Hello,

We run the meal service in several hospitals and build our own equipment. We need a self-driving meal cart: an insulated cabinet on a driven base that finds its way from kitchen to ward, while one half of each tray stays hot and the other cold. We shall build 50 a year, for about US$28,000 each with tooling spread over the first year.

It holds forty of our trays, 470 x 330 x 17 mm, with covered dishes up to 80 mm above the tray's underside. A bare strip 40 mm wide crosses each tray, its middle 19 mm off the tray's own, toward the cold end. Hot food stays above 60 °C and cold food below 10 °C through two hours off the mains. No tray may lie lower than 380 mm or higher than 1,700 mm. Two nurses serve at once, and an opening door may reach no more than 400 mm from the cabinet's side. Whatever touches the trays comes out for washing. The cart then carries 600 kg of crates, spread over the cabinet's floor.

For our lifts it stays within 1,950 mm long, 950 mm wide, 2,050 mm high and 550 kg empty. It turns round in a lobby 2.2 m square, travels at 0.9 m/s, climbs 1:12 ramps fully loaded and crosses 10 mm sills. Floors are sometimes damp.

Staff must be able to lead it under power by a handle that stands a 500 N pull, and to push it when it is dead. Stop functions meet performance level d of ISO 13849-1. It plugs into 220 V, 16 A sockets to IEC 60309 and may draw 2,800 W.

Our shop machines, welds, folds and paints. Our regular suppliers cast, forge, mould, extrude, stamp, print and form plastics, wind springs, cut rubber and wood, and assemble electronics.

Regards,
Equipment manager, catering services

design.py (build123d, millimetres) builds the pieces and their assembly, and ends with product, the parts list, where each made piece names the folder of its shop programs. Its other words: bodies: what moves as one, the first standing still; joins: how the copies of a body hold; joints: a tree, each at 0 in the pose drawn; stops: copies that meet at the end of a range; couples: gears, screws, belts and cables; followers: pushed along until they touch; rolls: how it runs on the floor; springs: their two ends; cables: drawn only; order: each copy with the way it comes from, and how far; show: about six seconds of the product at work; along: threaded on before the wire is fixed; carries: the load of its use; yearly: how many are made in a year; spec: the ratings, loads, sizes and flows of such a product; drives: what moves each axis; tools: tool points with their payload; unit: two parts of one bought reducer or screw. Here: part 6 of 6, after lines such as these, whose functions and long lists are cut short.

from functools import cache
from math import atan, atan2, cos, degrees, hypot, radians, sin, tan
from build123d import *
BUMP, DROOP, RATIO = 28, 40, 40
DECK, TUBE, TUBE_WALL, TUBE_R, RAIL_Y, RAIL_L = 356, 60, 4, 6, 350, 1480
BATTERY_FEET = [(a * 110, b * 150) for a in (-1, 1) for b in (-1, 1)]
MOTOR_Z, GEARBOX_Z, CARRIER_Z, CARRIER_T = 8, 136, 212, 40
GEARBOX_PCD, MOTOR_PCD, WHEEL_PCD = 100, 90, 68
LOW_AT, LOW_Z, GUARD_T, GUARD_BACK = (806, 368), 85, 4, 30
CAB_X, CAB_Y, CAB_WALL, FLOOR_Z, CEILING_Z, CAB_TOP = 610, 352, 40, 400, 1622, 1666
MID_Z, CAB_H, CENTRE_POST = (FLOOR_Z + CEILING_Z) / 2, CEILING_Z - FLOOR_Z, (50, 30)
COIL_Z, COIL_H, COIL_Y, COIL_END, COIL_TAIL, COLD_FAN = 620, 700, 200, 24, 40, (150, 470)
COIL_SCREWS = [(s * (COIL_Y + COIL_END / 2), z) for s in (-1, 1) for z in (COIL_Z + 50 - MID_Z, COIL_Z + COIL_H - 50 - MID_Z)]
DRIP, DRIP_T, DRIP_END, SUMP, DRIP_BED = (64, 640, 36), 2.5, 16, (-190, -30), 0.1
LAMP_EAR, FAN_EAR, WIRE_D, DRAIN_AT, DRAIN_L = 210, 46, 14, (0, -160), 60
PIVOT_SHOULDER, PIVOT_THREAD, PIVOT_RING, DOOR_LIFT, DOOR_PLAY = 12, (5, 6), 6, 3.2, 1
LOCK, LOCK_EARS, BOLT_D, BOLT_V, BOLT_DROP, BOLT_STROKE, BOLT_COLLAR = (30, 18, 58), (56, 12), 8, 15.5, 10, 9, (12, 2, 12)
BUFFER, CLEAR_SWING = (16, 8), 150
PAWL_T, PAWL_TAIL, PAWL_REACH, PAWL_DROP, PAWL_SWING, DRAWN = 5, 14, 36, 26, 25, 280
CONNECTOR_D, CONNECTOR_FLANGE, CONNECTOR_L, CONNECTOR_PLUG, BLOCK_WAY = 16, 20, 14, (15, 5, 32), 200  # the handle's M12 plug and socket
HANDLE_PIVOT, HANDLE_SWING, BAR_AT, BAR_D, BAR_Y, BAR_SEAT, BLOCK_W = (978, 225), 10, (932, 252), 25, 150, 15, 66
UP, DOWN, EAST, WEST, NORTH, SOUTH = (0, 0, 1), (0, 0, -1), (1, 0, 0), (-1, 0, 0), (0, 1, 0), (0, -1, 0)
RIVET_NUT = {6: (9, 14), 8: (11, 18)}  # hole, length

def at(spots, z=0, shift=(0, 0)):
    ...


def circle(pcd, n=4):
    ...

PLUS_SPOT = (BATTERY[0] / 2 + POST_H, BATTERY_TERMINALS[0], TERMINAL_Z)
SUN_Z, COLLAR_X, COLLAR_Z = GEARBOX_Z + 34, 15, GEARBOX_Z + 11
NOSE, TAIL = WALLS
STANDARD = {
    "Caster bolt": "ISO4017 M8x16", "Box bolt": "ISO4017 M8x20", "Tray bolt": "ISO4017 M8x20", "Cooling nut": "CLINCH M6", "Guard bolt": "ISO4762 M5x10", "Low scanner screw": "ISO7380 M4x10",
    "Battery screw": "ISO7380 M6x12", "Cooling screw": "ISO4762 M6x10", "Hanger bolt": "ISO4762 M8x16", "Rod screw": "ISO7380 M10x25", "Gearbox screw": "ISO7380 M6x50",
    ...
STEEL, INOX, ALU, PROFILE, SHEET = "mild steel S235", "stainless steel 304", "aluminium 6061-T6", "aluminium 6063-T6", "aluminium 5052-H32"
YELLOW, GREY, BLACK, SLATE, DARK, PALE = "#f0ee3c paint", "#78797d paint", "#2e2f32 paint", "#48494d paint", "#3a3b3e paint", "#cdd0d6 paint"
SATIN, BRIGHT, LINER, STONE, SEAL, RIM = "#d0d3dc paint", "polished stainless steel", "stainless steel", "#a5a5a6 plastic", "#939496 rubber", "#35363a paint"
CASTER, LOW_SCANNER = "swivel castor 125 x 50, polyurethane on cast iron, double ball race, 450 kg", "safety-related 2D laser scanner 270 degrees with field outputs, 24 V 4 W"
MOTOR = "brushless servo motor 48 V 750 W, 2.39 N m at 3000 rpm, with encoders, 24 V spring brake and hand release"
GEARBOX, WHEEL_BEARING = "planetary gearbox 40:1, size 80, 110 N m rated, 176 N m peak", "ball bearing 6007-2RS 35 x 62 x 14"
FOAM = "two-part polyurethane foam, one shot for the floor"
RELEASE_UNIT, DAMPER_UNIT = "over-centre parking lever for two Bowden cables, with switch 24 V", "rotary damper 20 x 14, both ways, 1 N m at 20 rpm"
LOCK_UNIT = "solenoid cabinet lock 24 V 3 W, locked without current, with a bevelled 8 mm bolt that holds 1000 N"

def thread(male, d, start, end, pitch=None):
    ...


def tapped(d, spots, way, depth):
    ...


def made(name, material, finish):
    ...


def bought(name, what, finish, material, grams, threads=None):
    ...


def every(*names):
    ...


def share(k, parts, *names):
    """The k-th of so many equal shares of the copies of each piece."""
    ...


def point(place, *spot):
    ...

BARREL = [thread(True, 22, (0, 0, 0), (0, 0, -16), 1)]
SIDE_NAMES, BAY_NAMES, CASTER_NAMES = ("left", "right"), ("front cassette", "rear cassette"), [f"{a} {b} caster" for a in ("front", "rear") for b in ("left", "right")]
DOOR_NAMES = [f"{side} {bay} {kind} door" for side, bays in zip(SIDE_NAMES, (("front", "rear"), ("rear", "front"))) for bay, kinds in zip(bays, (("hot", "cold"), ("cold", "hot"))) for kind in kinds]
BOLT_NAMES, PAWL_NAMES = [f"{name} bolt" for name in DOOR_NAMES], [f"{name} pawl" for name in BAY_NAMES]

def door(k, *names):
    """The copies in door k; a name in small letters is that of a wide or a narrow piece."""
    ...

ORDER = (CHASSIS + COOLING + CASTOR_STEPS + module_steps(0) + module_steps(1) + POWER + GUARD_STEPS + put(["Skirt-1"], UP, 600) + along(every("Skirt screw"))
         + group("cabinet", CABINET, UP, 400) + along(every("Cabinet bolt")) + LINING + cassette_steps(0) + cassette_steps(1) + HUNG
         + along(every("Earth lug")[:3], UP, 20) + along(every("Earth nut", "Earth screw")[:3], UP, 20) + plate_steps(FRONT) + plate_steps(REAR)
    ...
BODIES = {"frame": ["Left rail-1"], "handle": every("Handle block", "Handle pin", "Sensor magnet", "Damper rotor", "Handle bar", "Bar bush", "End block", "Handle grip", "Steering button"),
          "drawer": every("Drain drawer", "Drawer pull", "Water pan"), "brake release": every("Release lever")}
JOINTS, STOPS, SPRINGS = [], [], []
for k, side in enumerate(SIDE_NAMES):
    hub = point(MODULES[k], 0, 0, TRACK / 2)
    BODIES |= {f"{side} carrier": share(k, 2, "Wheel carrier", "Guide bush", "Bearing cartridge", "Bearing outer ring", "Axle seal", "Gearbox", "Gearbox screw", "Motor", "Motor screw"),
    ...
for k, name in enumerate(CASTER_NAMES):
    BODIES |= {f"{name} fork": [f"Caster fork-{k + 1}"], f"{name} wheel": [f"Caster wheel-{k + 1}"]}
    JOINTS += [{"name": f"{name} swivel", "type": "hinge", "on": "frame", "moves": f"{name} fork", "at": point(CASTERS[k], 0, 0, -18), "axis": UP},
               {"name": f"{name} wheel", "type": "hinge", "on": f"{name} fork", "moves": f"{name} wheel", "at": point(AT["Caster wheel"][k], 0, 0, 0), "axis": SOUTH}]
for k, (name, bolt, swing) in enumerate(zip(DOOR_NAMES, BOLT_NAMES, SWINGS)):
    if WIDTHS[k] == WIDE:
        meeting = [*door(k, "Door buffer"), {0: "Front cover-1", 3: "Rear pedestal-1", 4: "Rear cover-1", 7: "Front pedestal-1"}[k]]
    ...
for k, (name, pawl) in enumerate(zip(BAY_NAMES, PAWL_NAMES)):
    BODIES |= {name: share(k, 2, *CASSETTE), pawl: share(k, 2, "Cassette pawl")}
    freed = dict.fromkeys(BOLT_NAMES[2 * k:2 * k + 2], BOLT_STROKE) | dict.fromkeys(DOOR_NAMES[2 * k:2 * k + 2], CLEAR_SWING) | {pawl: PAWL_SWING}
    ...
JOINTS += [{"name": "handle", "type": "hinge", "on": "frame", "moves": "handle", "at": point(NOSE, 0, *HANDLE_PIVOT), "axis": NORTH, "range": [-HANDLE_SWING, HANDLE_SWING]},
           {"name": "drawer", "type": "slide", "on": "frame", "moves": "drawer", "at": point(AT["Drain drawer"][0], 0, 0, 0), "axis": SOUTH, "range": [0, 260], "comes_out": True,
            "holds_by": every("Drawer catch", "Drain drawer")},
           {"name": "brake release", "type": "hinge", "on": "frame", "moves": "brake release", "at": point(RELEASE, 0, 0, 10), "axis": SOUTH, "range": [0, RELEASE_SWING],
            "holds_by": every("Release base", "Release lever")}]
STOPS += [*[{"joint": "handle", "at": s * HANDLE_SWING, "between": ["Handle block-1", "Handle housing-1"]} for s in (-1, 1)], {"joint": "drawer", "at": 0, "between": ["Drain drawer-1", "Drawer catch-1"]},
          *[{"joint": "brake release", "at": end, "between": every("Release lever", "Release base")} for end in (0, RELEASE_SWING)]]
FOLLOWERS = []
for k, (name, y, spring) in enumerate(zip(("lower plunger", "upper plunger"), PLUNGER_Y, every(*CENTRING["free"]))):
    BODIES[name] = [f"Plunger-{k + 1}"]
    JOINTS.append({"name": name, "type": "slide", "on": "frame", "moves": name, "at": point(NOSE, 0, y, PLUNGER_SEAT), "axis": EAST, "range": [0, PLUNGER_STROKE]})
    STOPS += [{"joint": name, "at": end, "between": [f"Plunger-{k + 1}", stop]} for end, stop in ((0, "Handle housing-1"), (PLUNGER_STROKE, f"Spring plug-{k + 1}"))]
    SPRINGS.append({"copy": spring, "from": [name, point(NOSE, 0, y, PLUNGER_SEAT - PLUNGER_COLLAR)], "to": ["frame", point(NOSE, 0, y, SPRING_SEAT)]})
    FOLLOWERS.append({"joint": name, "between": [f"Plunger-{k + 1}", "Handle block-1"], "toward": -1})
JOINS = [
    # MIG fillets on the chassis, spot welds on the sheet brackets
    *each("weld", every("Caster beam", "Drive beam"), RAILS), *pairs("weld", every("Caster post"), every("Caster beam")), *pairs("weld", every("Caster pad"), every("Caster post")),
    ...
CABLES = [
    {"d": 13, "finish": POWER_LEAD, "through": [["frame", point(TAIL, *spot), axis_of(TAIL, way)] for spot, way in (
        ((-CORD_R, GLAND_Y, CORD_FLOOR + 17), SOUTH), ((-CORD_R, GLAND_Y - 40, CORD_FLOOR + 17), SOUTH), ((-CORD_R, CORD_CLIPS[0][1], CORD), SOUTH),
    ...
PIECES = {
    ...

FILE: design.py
    **made("Roof tongue", SHEET, "aluminium"),
    **made("Front post", PROFILE, SATIN),
    **made("Rear post", PROFILE, SATIN),
    **made("Side pod", "PA12", YELLOW),
    **made("Front pod", "PA12", YELLOW),
    **made("Rear pod", "PA12", YELLOW),
    **made("Front pedestal", "PA12", GREY),
    **made("Rear pedestal", "PA12", GREY),
    **made("Console frame", STEEL, DARK),
    **made("Handle beam", STEEL, DARK),
    **made("Bezel", "ABS", BLACK),
    **made("Handle pocket", "ABS", BLACK),
    **made("Screen plate", SHEET, BLACK),
    **made("Indicator board", "FR4", "green"),
    **made("Control board", "FR4", "green"),
    **made("Handle housing", ALU, SLATE),
    **made("Handle block", ALU, SLATE),
    **made("Handle pin", "stainless steel 303", "stainless steel"),
    **made("Plunger", "brass C360", "brass"),
    **made("Handle bar", ALU, SLATE),
    **made("End block", "PA12", SLATE),
    **made("Handle grip", "rubber EPDM", "#4a4b4e rubber"),
    **made("Lower spring", "spring steel", "steel"),
    **made("Upper spring", "spring steel", "steel"),
    **made("Front plate", SHEET, "aluminium"),
    **made("Rear plate", SHEET, "aluminium"),
    **made("Breaker mount", STEEL, "zinc steel"),
    **bought("Caster plate", CASTER, "blackened steel", "steel", 850),
    **bought("Caster fork", CASTER, "blackened steel", "steel", 850),
    **bought("Caster wheel", CASTER, "#55565a plastic", "polyurethane", 1300),
    **bought("Low scanner", LOW_SCANNER, "#3f78c8 paint", "aluminium", 190, tapped(4, [(-GUARD_BACK, s * 20, 70) for s in (-1, 1)], EAST, 9)),
    **bought("Low scanner hood", LOW_SCANNER, "#2c2c2e plastic", "PC", 60),
    **bought("Battery", "LiFePO4 battery 51.2 V 60 Ah with protection and thermistor, 150 A peak", PALE, "steel", 36000,
             tapped(6, at(BATTERY_FEET), UP, 14) + tapped(8, [PLUS_SPOT], WEST, 12)),
    **bought("Fuse block", "battery terminal fuse block 58 V with fuses of 80 A, 50 A and 2 A, covered", "red plastic", "copper", 190),
    **bought("Main contactor", "DC contactor 125 A with precharge, coil 48 V", "black plastic", "PA6", 650),
    **bought("Water pan", "Gastronorm pan GN 1/3, 65 deep", BRIGHT, "stainless steel", 450),
    **bought("Drawer catch", "magnetic catch 20 N", "white plastic", "PA6", 18),
    **bought("Release base", RELEASE_UNIT, "zinc steel", "steel", 300),
    **bought("Release lever", RELEASE_UNIT, "red paint", "steel", 220),
    **bought("Compressor", "horizontal rotary compressor for non-flammable R513A, 220 V 500 W, with drier, service valves and earth terminal, on rubber mounts", "black paint", "copper", 9500),
    **bought("Condenser", "finned condenser with filter and two fans 24 V 8 W behind finger guards", "black paint", "aluminium", 3800),
    **bought("Pipe coupling", "refrigerant compression union for 10 mm tube", "brass", "brass", 90),

    **bought("Guide bush", "self-aligning linear ball bush 20 x 32 x 45, sealed at both ends", "steel", "steel", 65),
    **bought("Rod shim", "shim washer 10 x 20 x 1", "steel", "steel", 2),
    **bought("Bearing outer ring", WHEEL_BEARING, "steel", "steel", 100),
    **bought("Bearing inner ring", WHEEL_BEARING, "steel", "steel", 55),
    **bought("Axle seal", "radial lip seal 42 x 62 x 7", "black rubber", "rubber NBR", 20),
    **bought("Axle nut", "self-locking shaft nut KM7 M35 x 1.5", "steel", "steel", 60, [thread(False, 35, (0, 0, 0), (0, 0, 8), 1.5)]),
    **bought("Gearbox", GEARBOX, "black paint", "steel", 1750, tapped(6, at(circle(GEARBOX_PCD), CARRIER_Z), DOWN, 12) + tapped(5, at(circle(MOTOR_PCD), GEARBOX_Z), UP, 14)),
    **bought("Gearbox output", GEARBOX, "steel", "steel", 800),
    **bought("Gearbox input", GEARBOX, "steel", "steel", 160, tapped(5, [(COLLAR_X, -0.75, COLLAR_Z)], SOUTH, 14)),
    **bought("Drive key", "parallel key DIN 6885 A 6 x 6 x 28", "steel", "steel", 8),
    **bought("Motor", MOTOR, "black paint", "aluminium", 2500),
    **bought("Motor rotor", MOTOR, "steel", "steel", 700),
    **bought("Tyre", "foam-filled tyre 3.00-4, non-marking", "#4b4b4d rubber", "rubber NR", 2600),
    **bought("Floor foam", FOAM, "#e8dcb0 plastic", "rigid polyurethane foam", 1400),
    **bought("Ceiling foam", FOAM.replace("floor", "ceiling"), "#e8dcb0 plastic", "rigid polyurethane foam", 1400),
    **bought("Wall foam", FOAM.replace("floor", "wall"), "#e8dcb0 plastic", "rigid polyurethane foam", 730),
    **bought("Wall wool", "foil-faced stone wool board 600 x 1180 x 20, for 250 C", "#c8b878 plastic", "mineral wool", 1400),
    **bought("Divider foam", FOAM.replace("floor", "divider"), "#e8dcb0 plastic", "rigid polyurethane foam", 48),
    **bought("Foot foam", FOAM.replace("floor", "foot divider"), "#e8dcb0 plastic", "rigid polyurethane foam", 14),
    **bought("Top foam", FOAM.replace("floor", "top divider"), "#e8dcb0 plastic", "rigid polyurethane foam", 48),
    **bought("Head foam", FOAM.replace("floor", "head divider"), "#e8dcb0 plastic", "rigid polyurethane foam", 38),
    **bought("Hole plug", "barbed sealing plug 10 mm, food grade", "#a5a5a6 rubber", "silicone", 0.4),
    **bought("Large rivet nut", "flush rivet nut M8, knurled", "zinc steel", "steel", 6, tapped(8, [(0, 0, -TUBE_WALL)], DOWN, RIVET_NUT[8][1] - TUBE_WALL)),
    **bought("Small rivet nut", "flush rivet nut M6, knurled", "zinc steel", "steel", 4, tapped(6, [(0, 0, -TUBE_WALL)], DOWN, RIVET_NUT[6][1] - TUBE_WALL)),
    **bought("Tube cap", "ribbed plug for square tube 60 x 4", "black plastic", "HDPE", 16),
    **bought("Wall bush", "cable bush 14 x 11 x 40", "black rubber", "silicone", 3),
    **bought("Ceiling bush", "cable bush 14 x 11 x 44", "black rubber", "silicone", 3),
    **bought("Pipe bush", "pipe grommet 14 x 10", "black rubber", "silicone", 2),
    **bought("Evaporator", "finned evaporator 400 x 700 x 50 with expansion valve and two 10 mm tails", "aluminium", "copper", 8200, tapped(4, [(-CENTRE_POST[0] / 2, y, z + MID_Z) for y, z in COIL_SCREWS], EAST, 12)),
    **bought("Cold fan", "blower 120 x 32, 24 V 10 W", "black plastic", "PBT-GF30", 260, tapped(4, at([(52, 52), (-52, -52)]), UP, 12)),
    **bought("Hot fan", "metal blower 75 x 18, 24 V 4 W, rated 100 C", "aluminium", "aluminium", 140),
    **bought("Bay fan", "axial fan 120 x 25, 24 V 5 W, with finger guards", "black plastic", "PBT-GF30", 190),
    **bought("Heater", "radiant heating panel 220 V 1000 W, 2 mm aluminium faced with 3 mm of silicone, with thermostat and thermal fuse", "#3a3a3c rubber", "aluminium", 5200),
    **bought("UV lamp", "UV-C lamp unit 24 V 8 W, sleeved", "#dfe8ff plastic", "glass", 160),
    **bought("Probe", "temperature probe NTC 10k with lug", "stainless steel", "stainless steel", 12),
    **bought("Wide gasket", "magnetic door gasket with dart and hollow meeting strip, welded frame 306 x 1266", "#8d9094 rubber", "TPE", 330),
    **bought("Narrow gasket", "magnetic door gasket with dart and hollow meeting strip, welded frame 257 x 1266", "#8d9094 rubber", "TPE", 320),
    **bought("Wide glazing", "wrap-round glazing channel for 3 mm panes, with a 3 mm sponge back, 2820 long", "#c4c6cc rubber", "silicone", 70),
    **bought("Narrow glazing", "wrap-round glazing channel for 3 mm panes, with a 3 mm sponge back, 2720 long", "#c4c6cc rubber", "silicone", 68),
    **bought("Sill spacer", "spacer 6.4 x 14 x 9", "stainless steel", "stainless steel", 9),
    **bought("Pivot ring", "spacer 6.2 x 12 x 5", "nickel", "brass", 3.5),
    **bought("Pivot screw", "shoulder screw 6 x 12, thread M5 x 6", "stainless steel", "stainless steel", 6, [thread(True, PIVOT_THREAD[0], (0, 0, 0), (0, 0, -PIVOT_THREAD[1]))]),
    **bought("Pawl ring", "spacer 6.2 x 12 x 6", "nickel", "brass", 4),
    **bought("Pawl screw", "shoulder screw 6 x 16, thread M5 x 6", "stainless steel", "stainless steel", 7, [thread(True, PIVOT_THREAD[0], (0, 0, 0), (0, 0, -PIVOT_THREAD[1]))]),
    **bought("Door catch", "magnetic catch 30 N with door contact 24 V", "#505256 paint", "steel", 30),
    **bought("Door lock", LOCK_UNIT, "zinc steel", "steel", 130),
    **bought("Lock bolt", LOCK_UNIT, "steel", "steel", 20),
    **bought("Door buffer", "self-adhesive buffer 16 x 8, clear", "clear", "silicone", 1.3),
    **bought("Camera", "depth camera module, USB 5 V 2 W", "#26282c plastic", "PC", 25),
    **bought("Safety scanner", "safety laser scanner 270 degrees, 24 V 6 W", "#2c2c2e plastic", "aluminium", 500, tapped(4, [(0, s * 18, 0) for s in (-1, 1)], UP, 12)),
    **bought("Light strip", "LED light strip with polycarbonate lens, 24 V 5 W", "#d5d8dc plastic", "PC", 30),
    **bought("Mains plug", "mains plug IEC 60309 2P+E 16 A 230 V", "#2a55c8 plastic", "PA6", 260),
    **bought("Plug clip", "spring clip 50 mm", "stainless steel", "stainless steel", 45),
    **bought("Lead clip", "spring clip 13 mm", "stainless steel", "stainless steel", 8),
    **bought("Lead gland", "elbow cable gland M20 with cord grip", "#2a55c8 plastic", "PA6", 30, [thread(True, 20, (0, 0, 0), (0, 0, -14), 1.5)]),
    **bought("Gland nut", "gland locknut M20 x 1.5", "black plastic", "PA6", 4, [thread(False, 20, (0, 0, 0), (0, 0, 6), 1.5)]),
    **bought("Breaker cap", "push-in sealing cap 30 mm, yellow", "#f0ee3c rubber", "TPE", 3),
    **bought("Key plate", "legend plate 42 x 42 for a 22 mm operator", "white plastic", "PC", 2),
    **bought("Handle socket", "panel socket M12, 12 poles, 24 V, with M16 x 1.5 mounting thread", "nickel", "brass", 22,
             [thread(True, CONNECTOR_D, (0, 0, 0), (0, 0, -CONNECTOR_L), 1.5), thread(True, 12, (0, 0, 3), (0, 0, CONNECTOR_L), 1)]),
    **bought("Socket nut", "locknut M16 x 1.5", "nickel", "brass", 5, [thread(False, CONNECTOR_D, (0, 0, 0), (0, 0, 4), 1.5)]),
    **bought("Handle plug", "moulded plug M12, 12 poles, 24 V", "#2c2c2e plastic", "PA6", 12, [thread(False, 12, (0, 0, CONNECTOR_PLUG[1]), (0, 0, CONNECTOR_L), 1)]),
    **bought("Service sockets", "feed-through panel sockets RJ45 and USB", "#46474a plastic", "PC", 40),
    **bought("Touchscreen", "10 inch touch panel 24 V 8 W", "#c3cdf5 plastic", "glass", 950),
    **bought("Battery gauge", "LED battery gauge 48 V", "#c8c030 plastic", "PC", 12),
    **bought("Green light pipe", "flanged light pipe 3 mm, green", "#48c040 plastic", "PC", 0.1),
    **bought("Red light pipe", "flanged light pipe 3 mm, red", "#c03030 plastic", "PC", 0.1),
    **bought("Speed selector", "selector switch operator 22 mm", "#55565a plastic", "PA6", 25, BARREL),
    **bought("Horn button", "push button operator 22 mm, yellow", "#f0e838 plastic", "PA6", 18, BARREL),
    **bought("Stop button", "emergency stop operator 22 mm, latching", "#e8303a plastic", "PA6", 40, BARREL),
    **bought("Start button", "push button operator 22 mm, green", "#30d848 plastic", "PA6", 18, BARREL),
    **bought("Key switch", "key switch operator 22 mm", "chrome", "zinc", 70, BARREL),
    **bought("Contact block", "contact block with lock ring, two poles, 60 V 3 A", "black plastic", "PA6", 30, [thread(False, 22, (0, 0, 0), (0, 0, -18), 1)]),
    **bought("Bar bush", "wire sleeve 8 x 6 x 28", "white plastic", "PVC", 1),
    **bought("Earth lug", "toothed earth ring terminal M4", "brass", "brass", 0.5),
    **bought("Speaker", "warning speaker, USB 5 V 3 W", "black plastic", "ABS", 40),
    **bought("Handle sensor", "Hall angle sensor 5 V, two isolated channels, 0.5 to 4.5 V", "black plastic", "PBT-GF30", 12),
    **bought("Sensor magnet", "diametrically magnetised disc magnet 6 x 3", "nickel", "steel", 0.6),
    **bought("Damper case", DAMPER_UNIT, "black plastic", "zinc", 18),
    **bought("Damper rotor", DAMPER_UNIT, "black plastic", "zinc", 5),
    **bought("Steering button", "flanged push button 10 mm, 24 V", "chrome", "brass", 8),
    **bought("Servo drive", "servo drive 48 V, 20 A, 60 A peak, CAN, safe torque off and brake output", "#303236 paint", "aluminium", 750),
    **bought("Contactor", "DC contactor 100 A, coil 24 V", "black plastic", "PA6", 380),
    **bought("Converter", "DC converter 48 V to 24 V 15 A, each output fused at 5 A", "aluminium", "aluminium", 480),
    **bought("Computer", "fanless navigation computer 24 V 45 W with Wi-Fi", "#303236 paint", "aluminium", 1900),
    **bought("Safety controller", "safety controller PL d, 24 V 5 W", "#e8c820 plastic", "PC", 420),
    **bought("Network switch", "Ethernet switch 8 ports with power over Ethernet, 24 V 4 W", "#35507a paint", "steel", 380),
    **bought("Inertial sensor", "inertial sensor, USB 5 V", "#d86a20 paint", "aluminium", 40),
    **bought("Inverter", "inverter-charger 48 V, 220 V 3 kW, with changeover and earthing relays, fan, a mains current limit that holds back the charger, and a remote input for on or charge only", "#2a62a8 paint", "aluminium", 11000),
    **bought("Breaker", "earth leakage breaker 2 poles 16 A 30 mA, 36 x 85 x 70, with earth terminal and fixing lugs", "white plastic", "PA6", 320),
    **bought("Relay", "solid state relay 240 V 25 A, input 24 V", "black plastic", "PBT-GF30", 110),
    **bought("Control fuses", "panel fuse holder 58 V with sealed caps and fuses of 10 A and 1 A", "#46474a plastic", "PA6", 35),
    **bought("Branch fuses", "touch-proof panel fuse holder 250 V with sealed caps and three fuses of 6 A, slow", "black plastic", "PA6", 150),
    **bought("Lamp relay", "force-guided relay with three contacts of 6 A, coil 24 V", "#e8c820 plastic", "PC", 90),
    **bought("Mains relay", "mains monitoring relay 230 V, fused, with force-guided contacts", "white plastic", "PA6", 120),
    **bought("Plug switch", "sealed plunger safety switch 24 V, two poles", "#e8c820 plastic", "PA6", 80),
    **{name: {"bought": size} for name, size in STANDARD.items()},
}
for name in ("Cross rod", "Tie rod"):
    PIECES[name]["set"] = True
for name in ("Duct screw", "Evaporator screw", "Fan screw", "Heater screw", "Ceiling screw", "Tie screw", "Skirt screw", "Runner screw", "Trim screw"):  # A2, as they are washed down
    PIECES[name] |= {"material": INOX, "finish": LINER}
for name in ("Heater nut", "Runner nut", "Header nut", "Frame nut", "Wing nut insert", "Plate standoff", "Earth stud"):  # the hardened kind, as they are clinched into stainless sheet
    PIECES[name] |= {"material": "stainless steel 17-4PH", "finish": LINER}

product = {
    "name": "Autonomous hot and cold meal cart", "yearly": 50, "pieces": PIECES, "bodies": BODIES, "joins": JOINS, "joints": JOINTS, "stops": STOPS, "springs": SPRINGS, "followers": FOLLOWERS,
    "couples": [{"follows": f"{side} rotor", "drive": f"{side} wheel", "ratio": RATIO, "between": share(k, 2, "Gearbox input", "Gearbox output"), "unit": True} for k, side in enumerate(SIDE_NAMES)],
    # 2.39 N m x 40 x 0.94; the peak is the gearbox's; 3000 rpm gives 1.02 m/s
    "drives": [{"joint": f"{side} wheel", "by": share(k, 2, "Motor", "Motor rotor"), "rated": 90, "peak": 170, "speed": 450, "brake": True} for k, side in enumerate(SIDE_NAMES)]
    + [{"joint": bolt, "by": door(k, "Door lock", "Lock bolt"), "rated": 1, "peak": 3, "speed": 100} for k, bolt in enumerate(BOLT_NAMES)],
    "rolls": {"along": WEST, "wheels": [[f"{side} wheel", f"Tyre-{k + 1}"] for k, side in enumerate(SIDE_NAMES)] + [[f"{name} wheel", f"Caster wheel-{k + 1}"] for k, name in enumerate(CASTER_NAMES)]},
    "tools": [{"on": "Floor pan-1", "at": [0, 0, MID_Z], "payload_kg": 600}],
    "carries": [{"on": every("Runner"), "newtons": 5900}],
    "cables": CABLES, "order": ORDER,
    "show": [{"move": {"handle": 8}, "seconds": 0.4}, {"move": {"roll": 900}, "seconds": 2}, {"move": {"handle": 0}, "seconds": 0.3}, {"light": True, "seconds": 0.3},
             {"move": dict.fromkeys(BOLT_NAMES[:2], BOLT_STROKE), "seconds": 0.2}, *[{"move": {name: CLEAR_SWING}, "seconds": 0.7} for name in DOOR_NAMES[:2]],
             {"move": {BAY_NAMES[0]: DRAWN}, "seconds": 1}, {"move": {BAY_NAMES[0]: 0}, "seconds": 0.8}, *[{"move": {name: 0}, "seconds": 0.5} for name in DOOR_NAMES[1::-1]],
             {"move": dict.fromkeys(BOLT_NAMES[:2], 0), "seconds": 0.2}, {"move": {"roll": 0}, "seconds": 1.5}],
    # 2800 W is the peak on mains, while the chambers are brought to temperature. Holding them and driving takes 1100 W, which the battery gives for 2.5 hours.
    # The weight below is the first estimate; the pieces add up to 488 kg.
    "spec": {"size": [1765, 858, 1852], "grams": 450000, "volts": 220, "watts": 2800, "run_hours": 2,
             "loads": [{"on": "Handle bar-1", "newtons": 500, "way": WEST, "at": point(NOSE, 0, *BAR_AT)}], "hot": {name: 120 for name in every("Heater")},
             "flows": [{"of": "water", "bar": 0, "in": [0, COIL_Y, FLOOR_Z + DRIP[2] - 8], "out": [*DRAIN_AT, FLOOR_Z - DRAIN_L + 2], "bore": 12}]},
}
